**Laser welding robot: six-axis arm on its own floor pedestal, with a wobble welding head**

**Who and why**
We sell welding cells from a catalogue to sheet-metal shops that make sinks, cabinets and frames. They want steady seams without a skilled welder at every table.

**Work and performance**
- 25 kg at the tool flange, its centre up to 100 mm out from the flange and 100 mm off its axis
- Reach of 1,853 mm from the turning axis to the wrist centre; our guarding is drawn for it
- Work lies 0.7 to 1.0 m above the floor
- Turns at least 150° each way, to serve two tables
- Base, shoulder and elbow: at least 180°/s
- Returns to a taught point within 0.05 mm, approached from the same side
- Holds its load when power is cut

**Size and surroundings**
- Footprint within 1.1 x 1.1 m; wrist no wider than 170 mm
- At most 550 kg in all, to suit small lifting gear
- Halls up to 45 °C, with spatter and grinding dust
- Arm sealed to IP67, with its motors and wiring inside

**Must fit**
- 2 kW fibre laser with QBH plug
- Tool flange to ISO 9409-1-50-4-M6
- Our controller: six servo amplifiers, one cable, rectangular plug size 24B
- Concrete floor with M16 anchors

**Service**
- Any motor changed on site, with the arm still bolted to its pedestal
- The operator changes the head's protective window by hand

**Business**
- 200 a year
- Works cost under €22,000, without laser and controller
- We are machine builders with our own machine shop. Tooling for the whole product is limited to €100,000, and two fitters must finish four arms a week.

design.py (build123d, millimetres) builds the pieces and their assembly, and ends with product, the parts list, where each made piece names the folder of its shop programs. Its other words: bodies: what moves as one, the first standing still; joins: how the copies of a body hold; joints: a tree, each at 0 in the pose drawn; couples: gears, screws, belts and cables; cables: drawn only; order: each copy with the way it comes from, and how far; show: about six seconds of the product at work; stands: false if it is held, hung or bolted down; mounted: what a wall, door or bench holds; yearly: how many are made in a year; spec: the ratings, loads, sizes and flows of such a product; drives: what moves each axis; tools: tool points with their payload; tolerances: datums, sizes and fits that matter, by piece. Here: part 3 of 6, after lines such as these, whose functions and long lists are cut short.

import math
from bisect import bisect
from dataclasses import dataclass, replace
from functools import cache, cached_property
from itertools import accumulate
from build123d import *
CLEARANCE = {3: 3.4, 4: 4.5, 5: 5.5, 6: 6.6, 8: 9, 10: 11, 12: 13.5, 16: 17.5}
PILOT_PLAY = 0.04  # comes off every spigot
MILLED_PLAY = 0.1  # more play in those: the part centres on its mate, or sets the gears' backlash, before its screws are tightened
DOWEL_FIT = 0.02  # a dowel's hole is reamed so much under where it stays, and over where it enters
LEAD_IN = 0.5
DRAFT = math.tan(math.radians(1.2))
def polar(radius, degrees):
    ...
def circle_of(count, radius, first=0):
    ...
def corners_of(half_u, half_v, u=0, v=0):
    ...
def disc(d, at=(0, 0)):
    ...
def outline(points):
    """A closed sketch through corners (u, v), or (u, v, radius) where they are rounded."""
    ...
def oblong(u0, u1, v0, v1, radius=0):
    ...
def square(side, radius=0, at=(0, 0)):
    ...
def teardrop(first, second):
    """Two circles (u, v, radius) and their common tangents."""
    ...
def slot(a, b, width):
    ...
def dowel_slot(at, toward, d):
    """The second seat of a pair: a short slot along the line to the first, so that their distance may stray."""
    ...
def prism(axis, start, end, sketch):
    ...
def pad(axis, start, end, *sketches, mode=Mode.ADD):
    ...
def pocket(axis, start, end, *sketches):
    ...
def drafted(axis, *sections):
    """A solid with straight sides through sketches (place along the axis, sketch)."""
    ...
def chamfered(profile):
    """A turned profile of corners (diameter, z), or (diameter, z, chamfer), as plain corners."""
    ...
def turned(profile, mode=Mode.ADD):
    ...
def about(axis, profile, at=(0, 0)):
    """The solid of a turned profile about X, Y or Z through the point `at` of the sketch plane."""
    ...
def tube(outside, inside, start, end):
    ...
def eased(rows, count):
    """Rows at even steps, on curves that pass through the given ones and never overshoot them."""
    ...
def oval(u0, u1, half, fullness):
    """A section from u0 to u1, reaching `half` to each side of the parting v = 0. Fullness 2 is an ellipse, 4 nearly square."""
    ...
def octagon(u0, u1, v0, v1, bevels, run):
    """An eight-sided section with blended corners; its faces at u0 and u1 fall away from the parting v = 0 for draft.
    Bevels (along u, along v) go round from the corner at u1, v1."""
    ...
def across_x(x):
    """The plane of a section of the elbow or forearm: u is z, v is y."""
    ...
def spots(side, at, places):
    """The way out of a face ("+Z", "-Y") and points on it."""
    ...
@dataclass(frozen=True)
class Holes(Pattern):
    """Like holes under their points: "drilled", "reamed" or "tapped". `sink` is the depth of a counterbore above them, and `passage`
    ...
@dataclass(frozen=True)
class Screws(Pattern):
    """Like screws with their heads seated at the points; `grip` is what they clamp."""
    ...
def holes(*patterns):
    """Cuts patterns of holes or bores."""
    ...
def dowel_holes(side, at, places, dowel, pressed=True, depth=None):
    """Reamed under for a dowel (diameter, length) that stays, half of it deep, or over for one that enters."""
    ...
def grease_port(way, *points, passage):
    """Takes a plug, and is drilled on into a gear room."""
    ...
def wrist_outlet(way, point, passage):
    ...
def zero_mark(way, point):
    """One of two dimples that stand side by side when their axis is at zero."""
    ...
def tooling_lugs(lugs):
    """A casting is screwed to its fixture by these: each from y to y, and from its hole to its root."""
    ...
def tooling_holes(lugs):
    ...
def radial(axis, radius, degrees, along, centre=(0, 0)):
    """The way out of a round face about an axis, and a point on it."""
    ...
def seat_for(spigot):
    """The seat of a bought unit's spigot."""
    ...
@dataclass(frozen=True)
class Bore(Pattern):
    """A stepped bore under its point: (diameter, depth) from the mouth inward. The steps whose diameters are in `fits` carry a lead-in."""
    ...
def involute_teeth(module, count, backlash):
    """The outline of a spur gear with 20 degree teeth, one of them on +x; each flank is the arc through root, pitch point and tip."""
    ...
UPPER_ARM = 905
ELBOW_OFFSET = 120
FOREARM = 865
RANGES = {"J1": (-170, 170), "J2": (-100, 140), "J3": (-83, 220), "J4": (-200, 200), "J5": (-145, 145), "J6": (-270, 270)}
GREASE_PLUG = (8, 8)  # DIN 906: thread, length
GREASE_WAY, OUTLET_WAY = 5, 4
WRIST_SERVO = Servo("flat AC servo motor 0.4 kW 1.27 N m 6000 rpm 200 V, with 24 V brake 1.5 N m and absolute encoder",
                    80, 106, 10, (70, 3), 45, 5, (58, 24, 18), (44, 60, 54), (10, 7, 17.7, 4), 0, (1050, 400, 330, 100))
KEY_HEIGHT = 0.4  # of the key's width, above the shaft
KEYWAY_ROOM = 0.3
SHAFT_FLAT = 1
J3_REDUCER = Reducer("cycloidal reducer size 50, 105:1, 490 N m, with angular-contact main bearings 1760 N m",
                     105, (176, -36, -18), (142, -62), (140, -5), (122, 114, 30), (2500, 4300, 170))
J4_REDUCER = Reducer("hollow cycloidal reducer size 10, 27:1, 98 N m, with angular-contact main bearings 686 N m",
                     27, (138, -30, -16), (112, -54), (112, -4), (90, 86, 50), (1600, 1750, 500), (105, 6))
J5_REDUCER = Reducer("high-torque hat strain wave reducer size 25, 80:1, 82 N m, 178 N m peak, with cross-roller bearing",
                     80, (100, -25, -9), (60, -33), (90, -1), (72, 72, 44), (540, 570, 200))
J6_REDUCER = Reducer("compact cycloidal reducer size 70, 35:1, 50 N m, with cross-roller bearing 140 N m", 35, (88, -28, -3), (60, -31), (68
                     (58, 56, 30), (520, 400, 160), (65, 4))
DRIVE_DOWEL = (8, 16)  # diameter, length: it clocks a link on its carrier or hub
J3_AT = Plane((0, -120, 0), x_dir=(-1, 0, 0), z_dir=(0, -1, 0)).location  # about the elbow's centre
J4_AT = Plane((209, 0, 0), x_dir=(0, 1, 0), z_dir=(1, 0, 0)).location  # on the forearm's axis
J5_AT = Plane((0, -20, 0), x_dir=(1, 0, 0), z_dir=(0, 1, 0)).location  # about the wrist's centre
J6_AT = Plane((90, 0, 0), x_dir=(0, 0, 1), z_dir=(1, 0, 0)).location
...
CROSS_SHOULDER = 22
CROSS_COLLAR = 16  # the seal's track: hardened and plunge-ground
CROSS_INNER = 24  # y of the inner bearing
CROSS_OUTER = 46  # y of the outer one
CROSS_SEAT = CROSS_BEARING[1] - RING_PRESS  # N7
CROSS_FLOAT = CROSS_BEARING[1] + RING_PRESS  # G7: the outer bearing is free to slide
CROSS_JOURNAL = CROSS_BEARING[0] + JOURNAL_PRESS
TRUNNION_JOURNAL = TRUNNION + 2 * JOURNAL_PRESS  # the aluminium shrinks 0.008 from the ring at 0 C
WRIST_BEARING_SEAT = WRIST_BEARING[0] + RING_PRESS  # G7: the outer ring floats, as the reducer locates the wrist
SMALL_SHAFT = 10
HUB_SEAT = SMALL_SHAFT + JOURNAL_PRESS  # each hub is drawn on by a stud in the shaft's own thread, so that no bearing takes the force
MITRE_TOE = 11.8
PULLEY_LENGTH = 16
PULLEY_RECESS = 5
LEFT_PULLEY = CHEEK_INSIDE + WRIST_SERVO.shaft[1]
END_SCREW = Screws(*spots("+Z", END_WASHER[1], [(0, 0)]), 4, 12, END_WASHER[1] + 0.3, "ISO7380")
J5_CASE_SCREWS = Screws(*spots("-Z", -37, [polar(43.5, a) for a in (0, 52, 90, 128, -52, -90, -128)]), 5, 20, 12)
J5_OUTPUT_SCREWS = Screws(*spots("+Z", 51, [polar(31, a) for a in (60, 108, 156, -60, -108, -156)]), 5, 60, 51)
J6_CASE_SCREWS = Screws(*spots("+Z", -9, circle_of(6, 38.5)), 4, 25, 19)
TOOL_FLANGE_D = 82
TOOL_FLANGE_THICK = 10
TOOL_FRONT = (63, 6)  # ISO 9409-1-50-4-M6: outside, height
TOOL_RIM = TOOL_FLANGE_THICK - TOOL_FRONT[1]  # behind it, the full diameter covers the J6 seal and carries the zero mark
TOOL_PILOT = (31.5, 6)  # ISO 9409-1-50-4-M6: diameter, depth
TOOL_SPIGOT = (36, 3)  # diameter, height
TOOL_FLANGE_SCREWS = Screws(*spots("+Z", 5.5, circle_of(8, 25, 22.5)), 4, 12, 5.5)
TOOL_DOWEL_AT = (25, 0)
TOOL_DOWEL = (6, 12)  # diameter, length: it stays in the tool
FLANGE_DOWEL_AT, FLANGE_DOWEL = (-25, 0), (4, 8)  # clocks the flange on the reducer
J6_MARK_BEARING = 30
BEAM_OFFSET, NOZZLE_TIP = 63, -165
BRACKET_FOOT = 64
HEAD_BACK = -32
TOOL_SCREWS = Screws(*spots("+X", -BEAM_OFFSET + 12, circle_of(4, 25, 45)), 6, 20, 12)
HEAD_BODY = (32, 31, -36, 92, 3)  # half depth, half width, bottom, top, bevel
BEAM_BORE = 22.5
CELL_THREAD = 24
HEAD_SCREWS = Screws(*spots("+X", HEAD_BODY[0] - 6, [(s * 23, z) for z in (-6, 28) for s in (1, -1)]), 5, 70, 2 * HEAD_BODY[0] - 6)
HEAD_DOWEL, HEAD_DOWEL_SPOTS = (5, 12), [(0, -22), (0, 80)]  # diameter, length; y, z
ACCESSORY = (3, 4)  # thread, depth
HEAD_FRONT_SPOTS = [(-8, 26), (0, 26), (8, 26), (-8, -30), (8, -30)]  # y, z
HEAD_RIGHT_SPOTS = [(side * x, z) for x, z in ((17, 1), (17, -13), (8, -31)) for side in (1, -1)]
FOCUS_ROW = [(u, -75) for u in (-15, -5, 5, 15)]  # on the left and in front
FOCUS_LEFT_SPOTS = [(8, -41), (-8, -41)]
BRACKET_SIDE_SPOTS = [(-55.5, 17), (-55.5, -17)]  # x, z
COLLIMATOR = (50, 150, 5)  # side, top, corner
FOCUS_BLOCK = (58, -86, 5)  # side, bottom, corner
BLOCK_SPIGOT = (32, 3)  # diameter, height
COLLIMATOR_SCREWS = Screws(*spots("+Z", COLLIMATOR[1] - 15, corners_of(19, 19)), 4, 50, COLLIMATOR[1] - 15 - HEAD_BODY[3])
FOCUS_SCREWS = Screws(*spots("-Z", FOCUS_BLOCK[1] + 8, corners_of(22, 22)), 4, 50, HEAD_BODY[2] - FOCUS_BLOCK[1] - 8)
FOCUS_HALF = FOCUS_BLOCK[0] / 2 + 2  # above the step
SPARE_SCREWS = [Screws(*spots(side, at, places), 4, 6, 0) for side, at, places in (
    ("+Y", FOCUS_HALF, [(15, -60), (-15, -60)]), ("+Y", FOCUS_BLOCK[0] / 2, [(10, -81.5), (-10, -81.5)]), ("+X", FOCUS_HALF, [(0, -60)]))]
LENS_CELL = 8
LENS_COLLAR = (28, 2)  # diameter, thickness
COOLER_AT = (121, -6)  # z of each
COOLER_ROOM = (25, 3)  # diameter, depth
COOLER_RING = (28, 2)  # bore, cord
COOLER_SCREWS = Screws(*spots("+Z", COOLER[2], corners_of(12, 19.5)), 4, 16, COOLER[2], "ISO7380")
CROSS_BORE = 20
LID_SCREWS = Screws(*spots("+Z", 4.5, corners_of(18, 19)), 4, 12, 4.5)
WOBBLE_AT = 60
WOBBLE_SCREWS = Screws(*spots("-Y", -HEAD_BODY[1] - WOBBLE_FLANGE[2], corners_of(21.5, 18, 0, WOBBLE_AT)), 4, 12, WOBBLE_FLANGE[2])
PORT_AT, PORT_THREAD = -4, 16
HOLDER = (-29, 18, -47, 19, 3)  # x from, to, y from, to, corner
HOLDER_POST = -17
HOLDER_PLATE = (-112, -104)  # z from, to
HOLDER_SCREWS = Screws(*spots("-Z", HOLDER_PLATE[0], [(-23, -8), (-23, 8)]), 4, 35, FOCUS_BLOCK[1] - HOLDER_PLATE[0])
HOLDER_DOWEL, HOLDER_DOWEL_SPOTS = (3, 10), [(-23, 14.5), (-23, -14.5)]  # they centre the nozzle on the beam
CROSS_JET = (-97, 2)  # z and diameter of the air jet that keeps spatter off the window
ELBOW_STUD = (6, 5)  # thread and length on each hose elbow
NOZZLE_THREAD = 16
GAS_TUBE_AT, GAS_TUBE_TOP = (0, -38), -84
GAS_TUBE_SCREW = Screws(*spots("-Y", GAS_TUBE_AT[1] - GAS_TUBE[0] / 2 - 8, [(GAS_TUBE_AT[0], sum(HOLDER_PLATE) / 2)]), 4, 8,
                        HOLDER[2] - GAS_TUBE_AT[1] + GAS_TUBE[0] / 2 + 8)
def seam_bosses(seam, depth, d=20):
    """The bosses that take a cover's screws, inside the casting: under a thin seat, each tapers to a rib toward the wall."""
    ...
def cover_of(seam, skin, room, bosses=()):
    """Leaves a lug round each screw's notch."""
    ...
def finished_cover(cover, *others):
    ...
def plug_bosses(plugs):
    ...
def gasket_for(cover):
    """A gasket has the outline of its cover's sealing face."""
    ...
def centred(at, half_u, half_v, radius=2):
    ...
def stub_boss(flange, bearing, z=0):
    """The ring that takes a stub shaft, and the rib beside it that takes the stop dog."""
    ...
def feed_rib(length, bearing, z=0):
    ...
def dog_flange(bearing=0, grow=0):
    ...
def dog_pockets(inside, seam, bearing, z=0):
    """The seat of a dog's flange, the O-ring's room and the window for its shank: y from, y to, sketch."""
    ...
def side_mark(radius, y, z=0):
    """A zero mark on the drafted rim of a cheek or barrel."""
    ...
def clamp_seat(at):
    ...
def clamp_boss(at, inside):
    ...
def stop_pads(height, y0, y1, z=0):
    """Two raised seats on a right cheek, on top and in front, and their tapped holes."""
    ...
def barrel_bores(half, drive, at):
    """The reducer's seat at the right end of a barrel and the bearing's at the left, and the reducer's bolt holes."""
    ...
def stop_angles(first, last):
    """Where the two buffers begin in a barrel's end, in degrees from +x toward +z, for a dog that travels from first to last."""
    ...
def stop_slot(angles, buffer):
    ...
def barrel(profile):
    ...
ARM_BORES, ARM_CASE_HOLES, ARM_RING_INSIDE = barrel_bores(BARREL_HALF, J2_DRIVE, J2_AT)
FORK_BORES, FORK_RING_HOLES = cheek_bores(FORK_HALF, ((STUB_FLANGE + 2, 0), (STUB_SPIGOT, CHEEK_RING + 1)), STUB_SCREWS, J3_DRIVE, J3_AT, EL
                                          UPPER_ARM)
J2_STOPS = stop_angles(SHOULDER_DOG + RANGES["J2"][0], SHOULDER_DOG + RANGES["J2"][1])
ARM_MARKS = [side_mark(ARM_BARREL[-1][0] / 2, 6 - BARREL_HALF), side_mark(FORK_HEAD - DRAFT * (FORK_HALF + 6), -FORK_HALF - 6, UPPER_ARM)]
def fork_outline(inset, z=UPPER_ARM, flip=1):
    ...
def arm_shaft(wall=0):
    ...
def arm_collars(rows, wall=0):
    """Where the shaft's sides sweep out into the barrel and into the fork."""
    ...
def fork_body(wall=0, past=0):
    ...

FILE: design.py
def fork_gap(wall=0):
    half, throat, low = FORK_HALF + wall, FORK_THROAT - wall, FORK_THROAT_HALF + wall / 2
    depth, floor_half, side, bevel = FORK_SCOOP[0] + wall, FORK_SCOOP[1] + wall / 2, FORK_SCOOP[2] + wall, FORK_SCOOP[3]
    scoop = outline([(-side, -50), (-side, bevel - depth, 15), (-floor_half, -depth, 15), (floor_half, -depth, 15), (side, bevel - depth, 15),
                     (side, -50)])
    trough = [(z, outline([(x - wall, -a - wall / 2), (x + 44 - wall, -b - wall / 2), (150, -b - wall), (150, b + wall),
                           (x + 44 - wall, b + wall / 2), (x - wall, a + wall / 2)])) for z, x, a, b in FORK_TROUGH]
    with BuildPart() as gap:
        pad("X", -170, 170, outline([(-half, 1080), (-half, FORK_HAUNCH - wall / 2, 25), (-low, throat, 15), (low, throat, 15),
                                     (half, FORK_HAUNCH - wall / 2, 25), (half, 1080)]))
        add(ARM_TOP * Rot(0, -FORK_SCOOP_ANGLE, 0) * prism("X", -380, -30, scoop))
        add(drafted("Z", *trough))
    return gap.part


@cache
def arm_skin(stock=0):
    seat = lambda d: slot(*ARM_PAD_SPOTS, d)
    with BuildPart() as arm:
        add(barrel([*ARM_BARREL[:-1], (ARM_BARREL[-1][0] - 2 * DRAFT * stock, BARREL_HALF + stock)]))
        add([arm_shaft(), fork_body(past=stock)])
        add([*arm_collars(ARM_COLLARS), *stop_pads(*ELBOW_PAD, UPPER_ARM)[0]])
        add(drafted("Y", (ARM_PAD_Y, seat(20)), (ARM_PAD_Y + 34, seat(46))))
    return arm.part


@cache
def arm_room():
    ring, (waist, waist_to), (end, end_from) = FORK_HALF + RING_STOCK, *((d - 2 * ARM_WALL - 2, y) for d, y in ARM_BARREL[1:3])
    with BuildPart() as room:
        add(about("Y", [(0, ARM_RING_INSIDE), (end - 2, ARM_RING_INSIDE), (waist, -waist_to - 3), (waist, waist_to + 3), (end, end_from + 3),
                        (end, BARREL_HALF - END_RING), (0, BARREL_HALF - END_RING)]))
        add([arm_shaft(ARM_WALL) & prism("Z", -25, UPPER_ARM, square(400)), fork_body(ARM_WALL + 2, 9)])
        left_collar, *fork_collars = arm_collars(ARM_COLLARS[1:], ARM_WALL + 2)
        add([left_collar & prism("Y", 0, BARREL_HALF - END_RING, square(400)), *fork_collars])
        add(fork_gap(ARM_WALL + 1), mode=Mode.SUBTRACT)
        pocket("Y", 0, ring + CHEEK_RING, *stub_boss(STUB_FLANGE, ELBOW_DOG, UPPER_ARM), feed_rib(UPPER_ARM - ARM_CLAMP[2], -90, UPPER_ARM))
        pocket("Y", J3_AT.position.Y - J3_DRIVE.hub[2] - RING_STOCK, 0, disc(J3_DRIVE.hub[1] + 16, (0, UPPER_ARM)),
               *(feed_rib(FORK_HEAD, a, UPPER_ARM) for a in (0, 90)))
        add([*seam_bosses(LEFT_ELBOW, 19), *seam_bosses(RIGHT_ELBOW, 19), clamp_boss(ARM_CLAMP, FORK_HALF - 6), *tooling_lugs(ARM_LUGS),
             prism("Y", ARM_PAD_Y, ARM_PAD_Y + 18, slot(*ARM_PAD_SPOTS, 18))], mode=Mode.SUBTRACT)
    return room.part


def make_upper_arm():
    with BuildPart() as arm:
        add(arm_skin())
        add([fork_gap(), arm_room()], mode=Mode.SUBTRACT)
        holes(*ARM_BORES, *FORK_BORES)
        pocket("Y", BARREL_HALF - STOP_SLOT[1], BARREL_HALF, stop_slot(J2_STOPS, SHOULDER_BUFFER))
        for dog_pocket in dog_pockets(FORK_HALF, FORK_LEFT, ELBOW_DOG, UPPER_ARM):
            pocket("Y", *dog_pocket)
        holes(ARM_CASE_HOLES, *FORK_RING_HOLES, ARM_PAD_HOLES, *stop_pads(*ELBOW_PAD, UPPER_ARM)[1], LEFT_ELBOW.tapped, RIGHT_ELBOW.tapped,
              CLAMP_SCREWS.tapped().moved(clamp_seat(ARM_CLAMP)), *ARM_MARKS, *tooling_holes(ARM_LUGS))
    return arm.part


@cache
def elbow_cover(left):
    seam, crown, y = (LEFT_ELBOW, LEFT_ELBOW_CROWN, FORK_LEFT) if left else (RIGHT_ELBOW, RIGHT_ELBOW_CROWN, -FORK_RIGHT)
    rim = lambda inset: fork_outline(DRAFT * y + inset, 0, -1 if left else 1)
    rows = [(-5, -0.15), *crown[1:]]
    skin = drafted("Z", *((z, rim(inset)) for z, inset in rows))
    room = drafted("Z", *((z - COVER_WALL * k / 4, rim(inset + COVER_WALL * (1.2 - 0.2 * k))) for k, (z, inset) in enumerate(rows)))
    if left:
        return cover_of(seam, skin, room)
    return cover_of(seam, skin.cut(*cover_reliefs(ELBOW_COVER_RELIEF[2], 0)), room.cut(*cover_reliefs(-8, COVER_WALL - 0.5)),
                    plug_bosses(ELBOW_PLUGS))


def cover_reliefs(floor, wall):
    """The right elbow cover steps back beside the two stop seats."""
    radius, half, _ = ELBOW_COVER_RELIEF
    plan = lambda grow: oblong(radius - grow, radius + 40, -half - grow, half + grow, 10 + grow)
    return [Rot(0, 0, turn) * drafted("Z", (floor, plan(wall)), (60, plan(wall + 1.5))) for turn in (0, 90)]


def make_left_elbow_cover():
    return finished_cover(elbow_cover(True))

def make_right_elbow_cover():
    return finished_cover(elbow_cover(False), ELBOW_PLUGS)


def make_left_elbow_gasket():
    return gasket_for(elbow_cover(True))


def make_right_elbow_gasket():
    return gasket_for(elbow_cover(False))


# ---------------------------------------------------------------- elbow housing

J4_IN_ELBOW = ROLL_LINE * J4_AT
ELBOW_BORES, ELBOW_CASE_HOLES, ELBOW_RING_INSIDE = barrel_bores(ELBOW_HALF, J3_DRIVE, J3_AT)
NECK_BORE = Bore(*spots("+X", NECK_FACE, [(0, ELBOW_OFFSET)]), ((J4_REDUCER.seat, NECK_RING + 1),), (J4_REDUCER.seat,))
NECK_HOLES = J4_STAGE.case_screws.tapped().moved(J4_IN_ELBOW)
J3_STOPS = stop_angles(ELBOW_DOG - RANGES["J3"][1], ELBOW_DOG - RANGES["J3"][0])
ELBOW_RIM = ELBOW_BARREL / 2 + 1 - DRAFT * ELBOW_HALF
J3_OUTLET_HOLE = grease_port(*radial("Y", ELBOW_RIM + DRAFT * (ELBOW_HALF + J3_OUTLET[1] + GREASE_PLUG[0] / 2), *J3_OUTLET), passage=36)
ELBOW_MARKS = [side_mark(ELBOW_RIM, 5 - ELBOW_HALF), zero_mark(*radial("X", NECK_D / 2, 90, NECK_FACE - 8, (0, ELBOW_OFFSET)))]


@cache
def elbow_form(wall=0):
    """Elbow housing and rear cover as one body, from the rounded back to the neck."""
    lean = lambda k: max(0, 1 - k / 4)
    rows = [(x + wall * lean(k), z0 + wall * (1 - lean(k) / 2), z1 - wall * (1 - lean(k) / 2), half - wall, n)
            for k, (x, z0, z1, half, n) in enumerate(ELBOW_ROWS)]
    return Solid.make_loft([across_x(x) * oval(*row) for x, *row in eased(rows, 24)])


def behind_rear_seam(offset):
    return REAR_SEAM.at * prism("Z", offset, 120, square(500))


def outlet_block(wall=0):
    return drafted("Y", *((y + wall * bool(y) - wall * (not y),
                           oblong(x0 + wall, x1 - 1.5 * wall, z0 + wall * (1 - k // 2), z1 - wall * (1 - k // 2), 5))
                          for k, (y, x0, x1, z0, z1) in enumerate(OUTLET)))


@cache
def elbow_skin(stock=0):
    x0, x1, half, y = ELBOW_SIDE_PAD
    side_pad = lambda g: oblong(x0 - g, x1 + g, ELBOW_OFFSET - half - g, ELBOW_OFFSET + half + g, 4 + g)
    side_boss = lambda g: teardrop((ELBOW_SIDE_BOSS[0], ELBOW_SIDE_BOSS[1], ELBOW_SIDE_BOSS[2] + g),
                                   (ELBOW_SIDE_BOSS[0] - 14, ELBOW_SIDE_BOSS[1] + 28, 4 + g))
    rear, front, flat = ELBOW_TOP_PAD
    top_pad = lambda drop: outline([(rear - 12, ELBOW_TOP - 12 - drop), (front + 30, ELBOW_TOP - 12 - drop), (front, ELBOW_TOP - drop),
                                    (rear, ELBOW_TOP - drop)])
    with BuildPart() as elbow:
        add(elbow_form() - behind_rear_seam(stock))
        add([barrel([(ELBOW_BARREL + 2, 0), (ELBOW_BARREL + 2 - 2 * DRAFT * (ELBOW_HALF + stock), ELBOW_HALF + stock)]),
             about("X", [(0, NECK_FROM - 12), (NECK_D - 8, NECK_FROM - 12), (NECK_D, NECK_FROM), (NECK_D, NECK_FACE + stock), (0, NECK_FACE + stock)],
                   (0, ELBOW_OFFSET))])
        add([drafted("Y", (62, side_pad(2)), (y, side_pad(0))), drafted("Y", (75, side_boss(3)), (ELBOW_SIDE_BOSS[3], side_boss(0))), outlet_block(),
             drafted("Y", (-flat - 22, top_pad(18)), (-flat, top_pad(0)), (0, top_pad(-DRAFT * flat)), (flat, top_pad(0)), (flat + 22, top_pad(18)))])
    return elbow.part


@cache
def elbow_room():
    right, left, (rear, front, flat) = 10 - ELBOW_HALF, ELBOW_HALF - END_RING, ELBOW_TOP_PAD
    with BuildPart() as room:
        add(elbow_form(ELBOW_WALL) & prism("X", -200, NECK_FROM, square(600)))
        add(about("Y", [(0, right), *((2 * (ELBOW_RIM + DRAFT * (ELBOW_HALF - abs(y)) - ELBOW_WALL), y) for y in (right, 0, left)), (0, left)]))
        add(outlet_block(ELBOW_WALL))
        pad("Z", ELBOW_OFFSET, ELBOW_TOP - ELBOW_WALL, oblong(rear + 2, front, -flat, flat, 4))  # the top pad, but for two ribs
        pocket("Y", -ELBOW_HALF, ELBOW_RING_INSIDE, disc(J3_REDUCER.flange[0] + 24))
        pocket("Y", ELBOW_HALF - END_RING, ELBOW_HALF, disc(ELBOW_BARREL - 8))
        pocket("Y", -ELBOW_HALF, J3_OUTLET[1] + 10, slot(*(polar(r, J3_OUTLET[0]) for r in (J3_REDUCER.flange[0] / 2, ELBOW_RIM)), 20))
        add([behind_rear_seam(8), *seam_bosses(REAR_SEAM, 16, 16), *tooling_lugs(ELBOW_LUGS)], mode=Mode.SUBTRACT)
        pocket("Z", ELBOW_TOP - 15, ELBOW_TOP, *(slot((p.X, -p.Y), (p.X, p.Y), 14) for p in ELBOW_TOP_HOLES.points if p.Y > 0))
    return room.part


def make_elbow_housing():
    with BuildPart() as elbow:
        add(elbow_skin())
        add(elbow_room(), mode=Mode.SUBTRACT)
        holes(*ELBOW_BORES, NECK_BORE)
        pocket("X", NECK_FACE - NECK_REBATE[1], NECK_FACE, disc(NECK_D + 2, (0, ELBOW_OFFSET)) - disc(NECK_REBATE[0], (0, ELBOW_OFFSET)))
        pocket("Y", ELBOW_HALF - STOP_SLOT[1], ELBOW_HALF, stop_slot(J3_STOPS, ELBOW_BUFFER))
        holes(ELBOW_CASE_HOLES, NECK_HOLES, REAR_SEAM.tapped, ELBOW_TOP_HOLES, OUTLET_HOLES, J3_OUTLET_HOLE, *ELBOW_MARKS,
              *tooling_holes(ELBOW_LUGS))
    return elbow.part


@cache
def rear_cover():
    return cover_of(REAR_SEAM, REAR_SEAM.at.inverse() * elbow_form(), REAR_SEAM.at.inverse() * elbow_form(REAR_COVER_WALL), plug_bosses(REAR_PLUGS))


def make_elbow_rear_cover():
    return finished_cover(rear_cover(), REAR_PLUGS)


def make_elbow_rear_gasket():
    return gasket_for(rear_cover())


# ---------------------------------------------------------------- forearm

J5_IN_FOREARM = WRIST_CENTRE * J5_AT
FOREARM_ROOT_HOLES = [J4_STAGE.carrier_screws.tapped(ROOT_WALL_TO - FOREARM_FROM).moved(J4_AT),
                      dowel_holes("-X", FOREARM_FROM, [ROOT_DOWEL_AT], CHEEK_DOWEL, depth=ROOT_FACE + CHEEK_DOWEL[1] - FOREARM_FROM)]
FOREARM_ROOT_BORE = Bore(*spots("-X", FOREARM_FROM, [(0, 0)]), ((ROOT_PILOT, ROOT_WALL_TO - FOREARM_FROM + 1),), (ROOT_PILOT,))
J5_SEAT_BORE = Bore(*spots("+Y", SLOT_RIGHT, [(FOREARM, 0)]), ((J5_REDUCER.seat, SLOT_RIGHT - RIGHT_SIDE + 1),), (J5_REDUCER.seat,))
FOREARM_DOWEL_HOLES = Holes(*spots("+Y", CHEEK_INSIDE, CHEEK_DOWELS), CHEEK_DOWEL[0] - DOWEL_FIT, CHEEK_DOWEL[1] / 2, "reamed")


def motor_window(x, half_x, half_z, radius):
    return centred((x, 0), half_x, half_z, radius)


def belt_way(x):
    return slot((x, 0), (FOREARM, 0), BELT_WAY)


def nose_outline(start, half):
    return Face(Wire([Edge.make_line((start, -half), (FOREARM, -half)),
                      Edge.make_three_point_arc((FOREARM, -half), (FOREARM + half, 0), (FOREARM, half)),
                      Edge.make_line((FOREARM, half), (start, half)), Edge.make_line((start, half), (start, -half))]))


def nose_half(y):
    return FOREARM_HALF - DRAFT * abs(y)


@cache
def forearm_form(wall=0):
    """The eight-sided rear half, from the root to where the belt covers begin."""
    section = lambda half, right, left, u, v: octagon(wall - half, half - wall, right + wall, left - wall, [(u - 0.6 * wall, v - 0.6 * wall)] * 4,
                                                      FOREARM_CORNER)
    return Solid.make_loft([across_x(x) * section(*row) for x, *row in eased(FOREARM_ROWS, 18)])


@cache
def forearm_skin(stock=0):
    x0, x1, half = FOREARM_PAD
    x, spread, width = FOREARM_BAR
    with BuildPart() as forearm:
        add(forearm_form())
        pocket("Y", -120, RIGHT_SIDE - stock, oblong(WIRING_FROM + stock, 600, -99, 99))
        add(drafted("Y", *((y, nose_outline(COVER_FROM, nose_half(y))) for y in (RIGHT_SIDE - stock, 0, CHEEK_INSIDE + stock))))
        pocket("Y", SLOT_RIGHT + stock, 99, oblong(SLOT_FROM + stock, 999, -99, 99))
        if stock:
            extrude(forearm.faces().sort_by(Axis.X)[0], stock)
        add([drafted("Z", (FOREARM_HALF - 3, oblong(x0 - 3, x1 + 3, -half - 3, half + 3, 8)), (FOREARM_TOP, oblong(x0, x1, -half, half, 5))),
             drafted("Z", (FOREARM_HALF - 3, slot((x, -spread), (x, spread), width + 6)), (FOREARM_TOP, slot((x, -spread), (x, spread), width)))])
        pocket("X", x0 - 5, x + width,
               outline([(-40, FOREARM_TOP - 40 * DRAFT), (0, FOREARM_TOP), (40, FOREARM_TOP - 40 * DRAFT), (40, FOREARM_TOP + 5),
                        (-40, FOREARM_TOP + 5)]))
    return forearm.part


@cache
def forearm_room():
    inside, (x0, x1, half) = FOREARM_HALF - FOREARM_WALL - 1, FOREARM_PAD
    with BuildPart() as room:
        add(forearm_form(FOREARM_WALL) & prism("X", ROOT_WALL_TO, COVER_FROM - 12, square(300)))
        pocket("Y", -120, RIGHT_SIDE + 12, oblong(WIRING_FROM - FOREARM_WALL, 600, -99, 99))
        pad("X", FOREARM_FROM - 20, ROOT_WALL_TO, disc(ROOT_PILOT - 2 * CAST_STOCK))
        pad("Y", RIGHT_WALL_INSIDE, LEFT_WALL_INSIDE - 6, oblong(COVER_FROM - 20, SLOT_FROM - 12, -inside, inside, 10))
        pad("Y", RIGHT_SIDE + 13, 0, oblong(COVER_FROM - 20, J6_TAIL_WINDOW[1], -inside, inside, 10))  # thick only at the motor plate
        pad("Z", 0, FOREARM_TOP - FOREARM_WALL - 1, oblong(x0 + 3, x1 - 3, 3 - half, half - 3, 5))  # the pad is cored out
        pad("Y", RIGHT_SIDE - 9, RIGHT_SIDE + 13, oblong(*WIRING_WINDOW))
        pad("Y", RIGHT_SIDE + FOREARM_WALL, RIGHT_SIDE + 13, oblong(*WIRING_WINDOW[:2], -inside, inside, 20))  # thin rails beside it
        pad("Y", RIGHT_SIDE - 9, 0, motor_window(J5_MOTOR_X, *MOTOR_WINDOW), oblong(*J6_TAIL_WINDOW))
        pad("Y", 0, CHEEK_INSIDE + 9, motor_window(J6_MOTOR_X, *MOTOR_WINDOW), oblong(*J5_TAIL_WINDOW))
        pocket("Z", FOREARM_TOP - 12, FOREARM_TOP, slot((FOREARM_BAR[0], RIGHT_WALL_INSIDE), (FOREARM_BAR[0], LEFT_WALL_INSIDE), 12))
    return room.part


def belt_cover_holes(seam):
    return seam.screws.tapped(SLOT_RIGHT - RIGHT_SIDE).moved(seam.at)


def wrist_gap():
    """What the mill clears behind the wrist; its flared ends chamfer the wall's edges."""
    flat, flare = nose_half(CHEEK_INSIDE) - SLOT_CHAMFER, 19
    return outline([(x, side * z) for side in (1, -1)
                    for x, z in ((SLOT_FROM + 44, flat + flare), (SLOT_FROM - flare, flat + flare), (SLOT_FROM, flat))[::side]])


def make_forearm():
    with BuildPart() as forearm:
        add(forearm_skin())
        add(forearm_room(), mode=Mode.SUBTRACT)
        holes(J5_SEAT_BORE, FOREARM_ROOT_BORE)
        pocket("Y", SLOT_RIGHT, CHEEK_INSIDE, wrist_gap())
        pocket("Y", RIGHT_SIDE, RIGHT_PLATE_SEAT, motor_window(J5_MOTOR_X, *PLATE_POCKET))
        pocket("Y", RIGHT_SIDE, RIGHT_SIDE + BELT_WAY_DEPTH, belt_way(J5_MOTOR_X))
        holes(*FOREARM_ROOT_HOLES, FOREARM_TOP_HOLES, *FOREARM_RIGHT_HOLES, *FOREARM_LEFT_HOLES, FOREARM_MARK, J5_OUTLET_WAY)
        holes(J5_OUTLET_PORT)
    return forearm.part


def beyond_slot(pattern, beyond):
    """The holes of a pattern that lie in the thin cheek beside the wrist, or those that lie behind it."""
    return replace(pattern, points=tuple(p for p in pattern.points if (p.X > SLOT_FROM) == beyond))


FOREARM_RIGHT_HOLES = [beyond_slot(RIGHT_BELT.tapped, False), beyond_slot(belt_cover_holes(RIGHT_BELT), True),
                       WIRING_SEAM.screws.shallow().moved(WIRING_SEAM.at), GUIDE_SCREWS.tapped(),
                       J5_CASE_SCREWS.clear().moved(J5_IN_FOREARM), PLATE_SCREWS.tapped(RIGHT_WALL_INSIDE - RIGHT_PLATE_SEAT).moved(J5_MOTOR_AT)]
FOREARM_LEFT_HOLES = [PLATE_SCREWS.tapped().moved(J6_MOTOR_AT), CHEEK_SCREWS.shallow(), FOREARM_DOWEL_HOLES]
FOREARM_MARK = zero_mark((0, 0, 1), (FOREARM, SLOT_RIGHT - 5, nose_half(SLOT_RIGHT)))
J5_OUTLET_WAY = Holes(*spots("+Y", SLOT_RIGHT, [(FOREARM + polar(*J5_OUTLET)[0], polar(*J5_OUTLET)[1])]), OUTLET_WAY, (SLOT_RIGHT - RIGHT_SIDE) / 2 + 1)
J5_OUTLET_PORT = wrist_outlet(*radial("Y", nose_half((SLOT_RIGHT + RIGHT_SIDE) / 2), J5_OUTLET[1], (SLOT_RIGHT + RIGHT_SIDE) / 2, (FOREARM, 0)),
                              passage=FOREARM_HALF - J5_OUTLET[0] - 2)
CHEEK_HALF = round(nose_half(CHEEK_INSIDE), 1)
CHEEK_BORE = Bore(*spots("-Y", CHEEK_INSIDE, [(FOREARM, 0)]),
                  ((TRUNNION_SEAL[1], TRUNNION_SEAL[2] - 0.5),
                   (WRIST_BEARING_SEAT, WRIST_BEARING_AT + WRIST_BEARING[1] + WRIST_BEARING_LIP[1] - CHEEK_INSIDE),
                   (WRIST_BEARING_LIP[0], LEFT_SIDE - CHEEK_INSIDE + 1)), (TRUNNION_SEAL[1], WRIST_BEARING_SEAT))
CHEEK_HOLES = [LEFT_BELT.tapped, CHEEK_SCREWS.clear(6),
               Holes(*spots("-Y", CHEEK_INSIDE, CHEEK_DOWELS[1:]), CHEEK_DOWEL[0] + DOWEL_FIT, CHEEK_DOWEL[1] / 2 + 0.5, "reamed")]
CHEEK_SLOT, CHEEK_SLOT_FLOOR = dowel_slot(*CHEEK_DOWELS, CHEEK_DOWEL[0]), CHEEK_INSIDE + CHEEK_DOWEL[1] / 2 + 0.5


def make_wrist_cheek():
    with BuildPart() as cheek:
        pad("Y", CHEEK_INSIDE, LEFT_SIDE, nose_outline(COVER_FROM + 0.5, CHEEK_HALF))
        pocket("Y", CHEEK_INSIDE, LEFT_SIDE, motor_window(J6_MOTOR_X, *PLATE_POCKET), oblong(*J5_TAIL_WINDOW))
        pocket("Y", LEFT_SIDE - BELT_WAY_DEPTH, LEFT_SIDE, belt_way(J6_MOTOR_X))
        pocket("Y", CHEEK_INSIDE, CHEEK_SLOT_FLOOR, CHEEK_SLOT)
        holes(CHEEK_BORE)
        holes(*CHEEK_HOLES)
    return cheek.part


def belt_cover_form(wall):
    """A flat nose over the wrist and a ridge over the motors, with a cone between."""
    half, start = nose_half(LEFT_SIDE) - wall, COVER_FROM + 0.7 + wall
    ridge = lambda x, radius: slot((400, 0), (x, 0), 2 * radius)
    with BuildPart() as form:
        add(drafted("Z", (-5 - wall, ridge(BELT_COVER_NOSE + 36, 66 - wall / 2)),
                    (BELT_COVER_CROWN - wall, ridge(BELT_COVER_NOSE, BELT_COVER_RIDGE - wall / 2))))
        pad("Y", -70, 70, outline([(650 + wall, -5 - wall), (999, -5 - wall), (999, BELT_COVER_FLAT - wall), (712 + wall, BELT_COVER_FLAT - wall)]))
        add(drafted("Z", (-6 - wall, nose_outline(start - 0.15, half + 0.15)), (40, nose_outline(start + 1, half - 1))), mode=Mode.INTERSECT)
    return form.part


@cache
def belt_cover():
    bosses = [about("Z", [(0, p.Z - 8.5), (10, p.Z - 8.5), (11, p.Z), (0, p.Z)], (p.X, p.Y)) for pair in BELT_COVER_HOLES for p in pair.points]
    return cover_of(RIGHT_BELT, belt_cover_form(0), belt_cover_form(THIN_WALL + 0.5), bosses)


def make_belt_cover():
    return finished_cover(belt_cover(), *BELT_COVER_HOLES)


def make_belt_gasket():
    return gasket_for(belt_cover())


def wiring_cover_form(wall):
    x0, x1, half, height = WIRING_BOX
    rim = lambda side, grow: oblong(WIRING_FROM + 0.7 + wall - grow, COVER_FROM - 0.7 - wall + grow, wall - side, side - wall)
    box = lambda inset, ramp: oblong(x0 + wall + ramp, x1 - wall - min(inset, 3) / 2, wall + inset - half, half - wall - inset, 5)
    with BuildPart() as form:
        add(drafted("Z", (-5, rim(nose_half(RIGHT_SIDE) + 0.2, 0.2)), (4, rim(nose_half(RIGHT_SIDE) - 0.1, 0)),
                    (BELT_COVER_CROWN - wall, rim(BELT_COVER_RIDGE + wall / 2, -0.7))))
        add(drafted("Z", (0, box(0, 0)), (height - 12 - wall / 2, box(2, 2)), (height - wall, box(14, 22))))
    return form.part


@cache
def wiring_cover():
    return cover_of(WIRING_SEAM, wiring_cover_form(0), wiring_cover_form(THIN_WALL + 0.5))


def make_wiring_cover():
    return finished_cover(wiring_cover())


def make_wiring_gasket():
    return gasket_for(wiring_cover())


# ---------------------------------------------------------------- wrist

WRIST_SEAT = J5_AT.position.Y - WRIST_RIGHT
WRIST_RIGHT_BORE = Bore(*spots("-Y", WRIST_RIGHT, [(0, 0)]),
                        (WRIST_POCKET, (J5_SEAL[0], WRIST_SEAT), (MITRE_ROOM, CROSS_INNER - 4 - WRIST_RIGHT),
                         (CROSS_SEAT, CROSS_INNER + CROSS_BEARING[2] - WRIST_RIGHT), (CROSS_SHOULDER, CROSS_SEAL[2] - WRIST_RIGHT + 1)),
                        (J5_SEAL[0], MITRE_ROOM, CROSS_SEAT))
TRUNNION_END = WRIST_BEARING_AT + WRIST_BEARING[1]
WRIST_LEFT_BORE = Bore(*spots("+Y", TRUNNION_END, [(0, 0)]),
                       ((CROSS_FLOAT, TRUNNION_END - CROSS_OUTER + 1), (CROSS_SEAL[0], TRUNNION_END - CROSS_SEAL[2])), (CROSS_FLOAT, CROSS_SEAL[0]))
WRIST_NOSE_BORE = Bore(*spots("+X", WRIST_NOSE, [(0, 0)]), ((J6_REDUCER.seat, 3.5), (MITRE_ROOM - 2, WRIST_NOSE - 2)), (J6_REDUCER.seat,))
WRIST_INLET = grease_port(*radial("Y", (WRIST_D + 1) / 2, WRIST_INLET_BEARING, 0), passage=(WRIST_D - MITRE_ROOM) / 2 + 2)
WRIST_MARK = zero_mark(*radial("Y", (WRIST_D + 1) / 2 + DRAFT * WRIST_RIGHT, 90, WRIST_RIGHT + 5))
# The sleeve's seat, whose end is the bearing's shoulder, and the bearing's journal
TRUNNION_PROFILE = [(TRUNNION_SLEEVE[0], WRIST_LEFT), (TRUNNION_SLEEVE[0], WRIST_BEARING_AT, 0.3), (TRUNNION_JOURNAL, WRIST_BEARING_AT),
                    (TRUNNION_JOURNAL, TRUNNION_END, LEAD_IN)]
SLEEVE_BORE = TRUNNION_SLEEVE[0] - TRUNNION_SLEEVE[2]
SLEEVE_PROFILE = [(SLEEVE_BORE, 0, LEAD_IN), (TRUNNION_SEAL[0], 0), (TRUNNION_SEAL[0], TRUNNION_SLEEVE[1], LEAD_IN), (SLEEVE_BORE, TRUNNION_SLEEVE[1])]
WRIST_HOLES = [J5_OUTPUT_SCREWS.clear(WRIST_LEFT - J5_AT.position.Y - J5_OUTPUT_SCREWS.grip).moved(J5_AT), J6_CASE_SCREWS.tapped().moved(J6_AT)]


def wrist_skin(stock=0):
    hub = lambda y: (WRIST_D + 1 - 2 * DRAFT * abs(y), y)
    as_cast = [(TRUNNION + 11, WRIST_LEFT + stock), (TRUNNION + 10, TRUNNION_END + stock)]
    with BuildPart() as wrist:
        add(about("Y", [(0, WRIST_RIGHT - stock), hub(WRIST_RIGHT - stock), hub(0), hub(WRIST_LEFT + stock),
                        *(as_cast if stock else TRUNNION_PROFILE), (0, TRUNNION_END + stock)]))
        pad("X", 0, WRIST_NOSE + stock, disc(WRIST_NOSE_D - 2))
    return wrist.part


def make_wrist_housing():
    with BuildPart() as wrist:
        add(wrist_skin())
        holes(WRIST_RIGHT_BORE, WRIST_LEFT_BORE, WRIST_NOSE_BORE)
        holes(*WRIST_HOLES, WRIST_INLET, WRIST_MARK)
    return wrist.part


def make_trunnion_sleeve():
    return turned_piece(SLEEVE_PROFILE)


# ---------------------------------------------------------------- made parts of the drives


def turned_piece(profile, *patterns):
    with BuildPart() as piece:
        turned(profile)
        if patterns:
            holes(*patterns)
    return piece.part


def keyway_to(servo):
    return servo.shaft[0] / 2 + KEY_HEIGHT * servo.key + KEYWAY_ROOM


def gear_blank(teeth, bore, back, front):
    tip = GEAR_MODULE * (teeth + 2)
    return [(tip, back), (tip, front), (bore, front, LEAD_IN), (bore, back, LEAD_IN)]


def pinion_profile(stage):
    d, shoulder, end, _ = stage.servo.shaft
    return gear_blank(stage.teeth[0], d, shoulder, end + 0.5)


def toothed(teeth, blank):
    """A gear from its turned blank, whose profile runs from the back of its teeth round to their front."""
    (_, back), (_, front) = blank[:2]
    pad("Z", back, front, involute_teeth(GEAR_MODULE, teeth, BACKLASH))
    turned([(0, front), *chamfered(blank)[2:], (0, back)], mode=Mode.SUBTRACT)


def pinion(stage):
    _, shoulder, end, _ = stage.servo.shaft
    with BuildPart() as gear:
        toothed(stage.teeth[0], pinion_profile(stage))
        pocket("Z", shoulder, end + 0.5, oblong(0, keyway_to(stage.servo), -stage.servo.key / 2, stage.servo.key / 2))
    return gear.part


def wheel_profile(stage):
    back, front, bore = stage.wheel
    tip, pilot = GEAR_MODULE * (stage.teeth[1] + 2), stage.reducer.carrier[2]
    return [(tip, back), (tip, front), (pilot, front, LEAD_IN), (pilot, front - WHEEL_RECESS), (bore, front - WHEEL_RECESS), (bore, back, LEAD_IN)]


def centre_wheel(stage):
    with BuildPart() as gear:
        toothed(stage.teeth[1], wheel_profile(stage))
        holes(stage.wheel_screws.clear())
    return gear.part


def gear_case_skin(stage, stock=0):
    """The round body, the pinion's lobe and the motor's pad, each drafted from the motor's face."""
    plans = ((lambda i: disc(stage.reducer.spigot[0] + 2 * CASE_RIM - 2 - 2 * i), stage.reducer.spigot[1] + CASE_RECESS + stock),
             (lambda i: slot((0, 0), stage.motor_spot, stage.lobe[0] + 11 - 2 * i), stage.lobe[1] + 4),
             (lambda i: square(stage.servo.frame + 3 - 2 * i, 8 - i, stage.motor_spot), stage.pad_top))
    with BuildPart() as case:
        add([drafted("Z", (stage.motor_face - stock, plan(-DRAFT * stock)), (top, plan(DRAFT * (top - stage.motor_face)))) for plan, top in plans])
    return case.part


def gear_case_bores(stage):
    seat, top = stage.reducer.seat, stage.reducer.spigot[1] + CASE_RECESS
    pilot = seat_for(stage.servo.pilot[0]), stage.servo.seat_depth
    heads = [(stage.head_room[0], top - stage.head_room[1])] if stage.head_room else []
    room = max(GEAR_MODULE * (stage.teeth[1] + 2) + 6, stage.reducer.carrier[1])
    return [Bore(*spots("+Z", top, [(0, 0)]), ((seat, CASE_RECESS), (room, top - stage.floor), *heads), (seat,)),
            Bore(*spots("-Z", stage.motor_face, [(0, 0)]), (stage.seal, (stage.tube[0] + 4, stage.floor - stage.motor_face + 1)), (stage.seal[0],)),
            Bore(*spots("-Z", stage.motor_face, [stage.motor_spot]), (pilot, (stage.lobe[0], stage.lobe[1] - stage.motor_face)), (pilot[0],))]


def gear_case_holes(stage):
    return [stage.cover_screws.clear(), stage.motor_screws.tapped(), stage.post_holes, *stage.grease_holes]


def gear_case(stage):
    with BuildPart() as case:
        add(gear_case_skin(stage))
        holes(*gear_case_bores(stage))
        holes(*gear_case_holes(stage))
        holes(stage.outlet_way)
    return case.part


def cable_tube_profile(stage):
    """Pressed into the link that turns; its far end runs in the gear case's seal. Both mouths are eased for the cables."""
    outside, inside, front = stage.tube
    back = stage.motor_face + 0.5
    return [(inside, back, LEAD_IN), (outside - PILOT_PLAY, back, LEAD_IN), (outside - PILOT_PLAY, -1), (outside + stage.tube_press, 0),
            (outside + stage.tube_press, front, LEAD_IN), (inside, front, LEAD_IN)]


def drive_hub_profile(drive):
    spigot, flange, seat, top = drive.hub
    pilot, outside, well = drive.hub_pilot - PILOT_PLAY, spigot - PILOT_PLAY - MILLED_PLAY, spigot - 2 * HUB_WALL
    face = drive.reducer.carrier[0] - 2 * HUB_RELIEF
    return [(0, -HUB_PILOT_HEIGHT), (pilot, -HUB_PILOT_HEIGHT, LEAD_IN), (pilot, 0), (face, 0), (face, HUB_RELIEF), (outside, HUB_RELIEF, LEAD_IN),
            (outside, seat), (flange, seat, LEAD_IN), (flange, top, LEAD_IN), (well, top, LEAD_IN), (well, drive.hub_floor), (0, drive.hub_floor)]


def drive_hub_holes(drive):
    return [drive.carrier_screws.clear(), drive.hub_screws.clear(), *drive.grease_holes]


def drive_hub_slots(drive):
    """For the dowels in carrier and cheek: z from, z to, sketch."""
    return [(*span, dowel_slot(at, (0, 0), DRIVE_DOWEL[0])) for at, span in zip(drive.dowels, ((drive.hub_floor, 0), drive.hub[:1:-1]))]


def drive_hub(drive):
    with BuildPart() as hub:
        turned(drive_hub_profile(drive))
        for dowel_seat in drive_hub_slots(drive):
            pocket("Z", *dowel_seat)
        holes(*drive_hub_holes(drive))
    return hub.part


def motor_flange_profile(drive):
    (outside, back), spigot, bore = drive.reducer.spigot, drive.reducer.carrier[1] - PILOT_PLAY, drive.servo.pilot[0]
    ledge, way = drive.motor_face + drive.servo.seat_depth, bore - 2 * FLANGE_LEDGE
    return [(bore, drive.motor_face, LEAD_IN), (outside - 1, drive.motor_face, LEAD_IN), (outside - 1, back, LEAD_IN), (spigot, back),
            (spigot, back + FLANGE_SPIGOT, LEAD_IN), (way, back + FLANGE_SPIGOT, LEAD_IN), (way, ledge, LEAD_IN), (bore, ledge)]


def motor_flange_holes(drive):
    return [drive.flange_screws.clear(drive.flange_screws.points[0].Z - drive.motor_face), drive.motor_screws.tapped()]


STUB_PILOT = STUB_SPIGOT - PILOT_PLAY - MILLED_PLAY
STUB_PROFILE = [(STUB_BORE, -STUB_LENGTH, 1), (STUB_JOURNAL, -STUB_LENGTH, 1), (STUB_JOURNAL, -CHEEK_RING), (STUB_PILOT, -CHEEK_RING, LEAD_IN),
                (STUB_PILOT, 0),
                (STUB_FLANGE, 0, LEAD_IN), (STUB_FLANGE, STUB_FLANGE_THICK, LEAD_IN), (STUB_BORE, STUB_FLANGE_THICK, 3)]
HATCH_PILOT = HATCH_SEAT[0] - PILOT_PLAY - MILLED_PLAY
HATCH_PROFILE = [*STUB_PROFILE[:2], (STUB_JOURNAL, 1 - HATCH_SEAT[1]), (HATCH_PILOT, 1 - HATCH_SEAT[1], LEAD_IN), (HATCH_PILOT, 0),
                 (HATCH_FLANGE, 0, LEAD_IN), (HATCH_FLANGE, STUB_FLANGE_THICK, LEAD_IN), STUB_PROFILE[-1]]

HATCH_HOLES = [HATCH_SCREWS.clear(), TURRET_EARTH_SCREW.tapped()]
CROSS_END = LEFT_PULLEY + PULLEY_LENGTH - PULLEY_RECESS - 0.3
CROSS_PROFILE = [(0, MITRE_TOE + 0.3), (HUB_SEAT, MITRE_TOE + 0.3, LEAD_IN), (HUB_SEAT, CROSS_INNER + 0.5), (CROSS_JOURNAL, CROSS_INNER + 0.5, LEAD_IN),
                 (CROSS_JOURNAL, CROSS_INNER + CROSS_BEARING[2]), (CROSS_COLLAR, CROSS_INNER + CROSS_BEARING[2], LEAD_IN), (CROSS_COLLAR, CROSS_OUTER),
                 (CROSS_JOURNAL, CROSS_OUTER), (CROSS_JOURNAL, LEFT_PULLEY - 0.5, LEAD_IN), (HUB_SEAT, LEFT_PULLEY - 0.5),
                 (HUB_SEAT, CROSS_END, LEAD_IN), (0, CROSS_END)]
CROSS_FLATS = [(MITRE_TOE, CROSS_INNER + 0.2), (LEFT_PULLEY - 0.2, CROSS_END + 1)]
PULLEY_FACE = PULLEY_LENGTH - PULLEY_RECESS
MITRE_FRONT = Pos(0, 0, MITRE_TOE) * Rot(180, 0, 0)
CROSS_HOLES = [END_SCREW.tapped().moved(MITRE_FRONT), END_SCREW.tapped().moved(Pos(0, 0, LEFT_PULLEY + PULLEY_FACE))]
TOOL_FLANGE_PROFILE = [(0, -TOOL_SPIGOT[1]), (TOOL_SPIGOT[0] - PILOT_PLAY, -TOOL_SPIGOT[1], LEAD_IN), (TOOL_SPIGOT[0] - PILOT_PLAY, 0),
                       (TOOL_FLANGE_D, 0, LEAD_IN), (TOOL_FLANGE_D, TOOL_RIM, LEAD_IN),
                       (TOOL_FRONT[0], TOOL_RIM), (TOOL_FRONT[0], TOOL_FLANGE_THICK, LEAD_IN),
                       (TOOL_PILOT[0], TOOL_FLANGE_THICK, LEAD_IN), (TOOL_PILOT[0], TOOL_FLANGE_THICK - TOOL_PILOT[1]),
                       (0, TOOL_FLANGE_THICK - TOOL_PILOT[1])]
TOOL_FLANGE_HOLES = [TOOL_FLANGE_SCREWS.clear(TOOL_FLANGE_THICK - TOOL_FLANGE_SCREWS.grip),
                     Holes(*spots("+Z", TOOL_FLANGE_THICK, circle_of(4, 25, 45)), 6, TOOL_FLANGE_THICK, "tapped", True),
                     Holes(*spots("+Z", TOOL_FLANGE_THICK, [TOOL_DOWEL_AT]), TOOL_DOWEL[0] + DOWEL_FIT / 2, TOOL_DOWEL[1] / 2 + 0.5, "reamed")]  # H7
TOOL_FLANGE_SLOT = FLANGE_DOWEL[1] / 2 + 0.5, dowel_slot(FLANGE_DOWEL_AT, (0, 0), FLANGE_DOWEL[0])  # floor, sketch
TOOL_FLANGE_MARK = replace(zero_mark(*radial("Z", TOOL_FLANGE_D / 2, J6_MARK_BEARING, TOOL_RIM / 2)), d=2)  # small, as the rim is narrow
ROOT_RING_PROFILE = [(d, x - J4_AT.position.X, *lead_in) for d, x, *lead_in in (
    (ROOT_BORE, ROOT_FROM, LEAD_IN), (ROOT_D, ROOT_FROM, LEAD_IN), (ROOT_D, ROOT_FLARE[1]), (ROOT_FLARE[0], FOREARM_FROM - 6),
    (ROOT_FLARE[0], FOREARM_FROM), (ROOT_HUB[0], FOREARM_FROM), (*ROOT_HUB, LEAD_IN),
    (J4_STAGE.tube[1], ROOT_HUB[1], LEAD_IN), (J4_STAGE.tube[1], ROOT_HUB[1] - 2), (J4_STAGE.tube[0], ROOT_HUB[1] - 2),
    (J4_STAGE.tube[0], J4_AT.position.X, LEAD_IN),
    (J4_REDUCER.carrier[0], J4_AT.position.X), (J4_REDUCER.carrier[0], ROOT_FACE, LEAD_IN), (ROOT_BORE, ROOT_FACE))]
ROOT_RING_HOLES = [Holes(*spots("+Z", FOREARM_FROM - J4_AT.position.X, [(p.X, p.Y) for p in J4_STAGE.carrier_screws.points]),
                         CLEARANCE[J4_STAGE.carrier_screws.size], FOREARM_FROM - J4_AT.position.X, through=True)]
ROOT_RING_SLOT = dowel_slot(ROOT_DOWEL_AT, (0, 0), CHEEK_DOWEL[0])
ROOT_RING_MARK = zero_mark(*radial("Z", ROOT_D / 2, 90, ROOT_FROM + 5 - J4_AT.position.X))


def make_forearm_root_ring():
    with BuildPart() as ring:
        turned(ROOT_RING_PROFILE)
        pocket("Z", *(x - J4_AT.position.X for x in (ROOT_FACE, FOREARM_FROM)), ROOT_RING_SLOT)
        holes(*ROOT_RING_HOLES, ROOT_RING_MARK)
    return ring.part


def make_j1_pinion():
    return pinion(J1_STAGE)


def make_j4_pinion():
    return pinion(J4_STAGE)


def make_j1_centre_wheel():
    return centre_wheel(J1_STAGE)


def make_j4_centre_wheel():
    return centre_wheel(J4_STAGE)


def make_j1_gear_case():
    return gear_case(J1_STAGE)


def make_j4_gear_case():
    return gear_case(J4_STAGE)


def make_j1_cable_tube():
    return turned_piece(cable_tube_profile(J1_STAGE))


def make_j4_cable_tube():
    return turned_piece(cable_tube_profile(J4_STAGE))


def make_j2_drive_hub():
    return drive_hub(J2_DRIVE)


def make_j3_drive_hub():
    return drive_hub(J3_DRIVE)


def make_j2_motor_flange():
    return turned_piece(motor_flange_profile(J2_DRIVE), *motor_flange_holes(J2_DRIVE))


def make_j3_motor_flange():
    return turned_piece(motor_flange_profile(J3_DRIVE), *motor_flange_holes(J3_DRIVE))


def make_stub_shaft():
    return turned_piece(STUB_PROFILE, STUB_SCREWS.clear())


def hatch_notch():
    """The flange makes way for the stop dog."""
    return dog_flange(-SHOULDER_DOG, 1.5)


def make_shoulder_stub_shaft():
    with BuildPart() as stub:
        turned(HATCH_PROFILE)
        turned(tube(HATCH_FLANGE, *HATCH_GROOVE), mode=Mode.SUBTRACT)
        pocket("Z", 0, STUB_FLANGE_THICK, hatch_notch())
        holes(*HATCH_HOLES)
    return stub.part


def make_tool_flange():
    with BuildPart() as flange:
        turned(TOOL_FLANGE_PROFILE)
        pocket("Z", 0, *TOOL_FLANGE_SLOT)
        holes(*TOOL_FLANGE_HOLES, TOOL_FLANGE_MARK)
    return flange.part


def make_cross_shaft():
    with BuildPart() as shaft:
        turned(CROSS_PROFILE)
        for start, end in CROSS_FLATS:
            pocket("Z", start, end, oblong(SMALL_SHAFT / 2 - SHAFT_FLAT, 9, -9, 9))
        holes(*CROSS_HOLES)
    return shaft.part


MOTOR_PLATE_SLOTS = [((u - TENSION / 2, v), (u + TENSION / 2, v)) for u, v in corners_of(*PLATE_EARS)]
MOTOR_PLATE_BORE = Bore(*spots("-Z", 0, [(0, 0)]), ((WRIST_SERVO.pilot[0], MOTOR_PLATE[2] + 1),), (WRIST_SERVO.pilot[0],))


def make_motor_plate():
    with BuildPart() as plate:
        pad("Z", 0, MOTOR_PLATE[2], centred((0, 0), *MOTOR_PLATE[:2], MOTOR_PLATE[3]))
        pocket("Z", 0, MOTOR_PLATE[2], *(slot(a, b, 4.8) for a, b in MOTOR_PLATE_SLOTS))
        holes(MOTOR_PLATE_BORE, WRIST_MOTOR_SCREWS.clear())
    return plate.part


def guide_plate(guide):
    with BuildPart() as plate:
        pad("Z", 0, GUIDE_THICK, *(teardrop((0, 0, guide.rim / 2), (*spot, 1.4 * guide.post[0])) for spot in guide.post_spots))
        pocket("Z", 0, GUIDE_THICK, disc(guide.bush[1]))
        holes(guide.screws.clear())
    return plate.part


def make_j1_harness_plate():
    return guide_plate(J1_STAGE.guide)


def make_j4_harness_plate():
    return guide_plate(J4_STAGE.guide)


HARNESS_BRACKET_HOLES = [GUIDE_SCREWS.clear(),
                         Holes(*spots("+X", GUIDE_ARM[0] + GUIDE_THICK, [(0, 0)]), J4_STAGE.guide.bush[1], GUIDE_THICK, through=True)]


def harness_bracket_plan():
    (heel, thick), (arm, half) = GUIDE_FOOT, GUIDE_ARM
    return outline([(heel, RIGHT_SIDE), (arm + GUIDE_THICK, RIGHT_SIDE, 6.5), (arm + GUIDE_THICK, half), (arm, half), (arm, RIGHT_SIDE - thick, 4),
                    (heel, RIGHT_SIDE - thick)])


def make_harness_bracket():
    with BuildPart() as bracket:
        pad("Z", -GUIDE_ARM[1], GUIDE_ARM[1], harness_bracket_plan())
        holes(*HARNESS_BRACKET_HOLES)
    return bracket.part


# ---------------------------------------------------------------- welding head


def on_left(y, z):
    return Plane((0, y, z), x_dir=(1, 0, 0), z_dir=(0, 1, 0)).location


def cell_thread(side, at):
    return Holes(*spots(side, at, [(0, 0)]), CELL_THREAD, LENS_CELL + 3, "tapped", True, fine=True)


def accessory_holes(side, at, places):
    return Holes(*spots(side, at, places), *ACCESSORY, "tapped")


HEAD_DEPTH, HEAD_WIDTH, HEAD_BOTTOM, HEAD_TOP, HEAD_BEVEL = HEAD_BODY
HEAD_SIDE_HOLES = [accessory_holes("+X", HEAD_DEPTH, HEAD_FRONT_SPOTS), accessory_holes("-Y", -HEAD_WIDTH, HEAD_RIGHT_SPOTS)]
FOCUS_SIDE_HOLES = [*(accessory_holes(side, FOCUS_BLOCK[0] / 2, FOCUS_ROW) for side in ("+Y", "+X")),
                    accessory_holes("+Y", FOCUS_HALF, FOCUS_LEFT_SPOTS), *(spare.tapped() for spare in SPARE_SCREWS)]
BRACKET_SIDE_HOLES = [accessory_holes(side + "Y", int(side + "1") * BRACKET_FOOT / 2, BRACKET_SIDE_SPOTS) for side in "+-"]
COOLER_PLACES = [on_left(COLLIMATOR[0] / 2, COOLER_AT[0]), on_left(HEAD_WIDTH, COOLER_AT[1])]
LID_PLACE = on_left(HEAD_WIDTH, WOBBLE_AT)
BRACKET_HOLES = [TOOL_SCREWS.clear(HEAD_BACK + BEAM_OFFSET - TOOL_SCREWS.grip), HEAD_SCREWS.tapped(),
                 dowel_holes("+X", HEAD_BACK, HEAD_DOWEL_SPOTS, HEAD_DOWEL), dowel_holes("-X", -BEAM_OFFSET, [TOOL_DOWEL_AT[::-1]], TOOL_DOWEL)]
HEAD_DOWEL_HOLE = dowel_holes("-X", HEAD_BACK, HEAD_DOWEL_SPOTS[:1], HEAD_DOWEL, pressed=False)
HEAD_DOWEL_SLOT = dowel_slot(*HEAD_DOWEL_SPOTS[::-1], HEAD_DOWEL[0])
HEAD_BORES = [Bore(*spots(side, z, [(0, 0)]), ((BLOCK_SPIGOT[0], BLOCK_SPIGOT[1] + LENS_COLLAR[1] + 1),), (BLOCK_SPIGOT[0],))
              for side, z in (("+Z", HEAD_TOP), ("-Z", HEAD_BOTTOM))]
HEAD_HOLES = [Holes(*spots("+Z", HEAD_TOP, [(0, 0)]), BEAM_BORE, HEAD_TOP - HEAD_BOTTOM, through=True), HEAD_SCREWS.clear(6),
              COLLIMATOR_SCREWS.tapped(), FOCUS_SCREWS.tapped(), WOBBLE_SCREWS.tapped(),
              COOLER_SCREWS.tapped().moved(COOLER_PLACES[1]), LID_SCREWS.tapped().moved(LID_PLACE),
              *(Holes(*spots(side + "Y", int(side + "1") * HEAD_WIDTH, [(0, WOBBLE_AT)]), CROSS_BORE, HEAD_WIDTH - 1, through=True) for side in "+-"),
              Holes(*spots("+X", HEAD_DEPTH, [(0, PORT_AT)]), PORT_THREAD, HEAD_DEPTH - 7, "tapped", True, fine=True)]
COLLIMATOR_ENDS = (HEAD_TOP - BLOCK_SPIGOT[1], COLLIMATOR[1])
COLLIMATOR_HOLES = [Holes(*spots("+Z", COLLIMATOR[1], [(0, 0)]), BEAM_BORE, COLLIMATOR[1] - COLLIMATOR_ENDS[0], through=True),
                    cell_thread("+Z", COLLIMATOR[1]), cell_thread("-Z", COLLIMATOR_ENDS[0]),
                    COLLIMATOR_SCREWS.clear(15), COOLER_SCREWS.tapped().moved(COOLER_PLACES[0])]
FOCUS_ENDS = (FOCUS_BLOCK[1], HEAD_BOTTOM + BLOCK_SPIGOT[1])
FOCUS_HOLES = [Holes(*spots("-Z", FOCUS_ENDS[0], [(0, 0)]), BEAM_BORE, FOCUS_ENDS[1] - FOCUS_ENDS[0], through=True), cell_thread("-Z", FOCUS_ENDS[0]),
               cell_thread("+Z", FOCUS_ENDS[1]),
               FOCUS_SCREWS.clear(8), HOLDER_SCREWS.tapped(), dowel_holes("-Z", FOCUS_ENDS[0], HOLDER_DOWEL_SPOTS, HOLDER_DOWEL)]
HOLDER_THICK = HOLDER_PLATE[1] - HOLDER_PLATE[0]
HOLDER_HOLES = [HOLDER_SCREWS.clear(), Holes(*spots("-Z", HOLDER_PLATE[0], [(0, 0)]), NOZZLE_THREAD, HOLDER_THICK, "tapped", True, fine=True),
                Holes(*spots("-Z", HOLDER_PLATE[0], [GAS_TUBE_AT]), 6.5, HOLDER_THICK, through=True)]
HOLDER_DOWEL_HOLE = dowel_holes("+Z", FOCUS_ENDS[0], HOLDER_DOWEL_SPOTS[:1], HOLDER_DOWEL, pressed=False)
HOLDER_DOWEL_SLOT = dowel_slot(*HOLDER_DOWEL_SPOTS[::-1], HOLDER_DOWEL[0])
JET_HOLES = [Screws(*spots("-X", HOLDER[0], [(0, CROSS_JET[0])]), *ELBOW_STUD, 0).tapped(),
             Holes(*spots("+X", HOLDER_POST, [(0, CROSS_JET[0])]), CROSS_JET[1], 4, through=True)]
GAS_TUBE_SCREW_HOLE = GAS_TUBE_SCREW.tapped(GAS_TUBE_AT[1] - HOLDER[2] - 2)
COOLER_BORE = Bore(*spots("-Z", 0, [(0, 0)]), ((COOLER_RING[0] + 2 * COOLER_RING[1], 0.8 * COOLER_RING[1]), COOLER_ROOM))
NOZZLE_LENGTH = HOLDER_PLATE[0] - NOZZLE_TIP
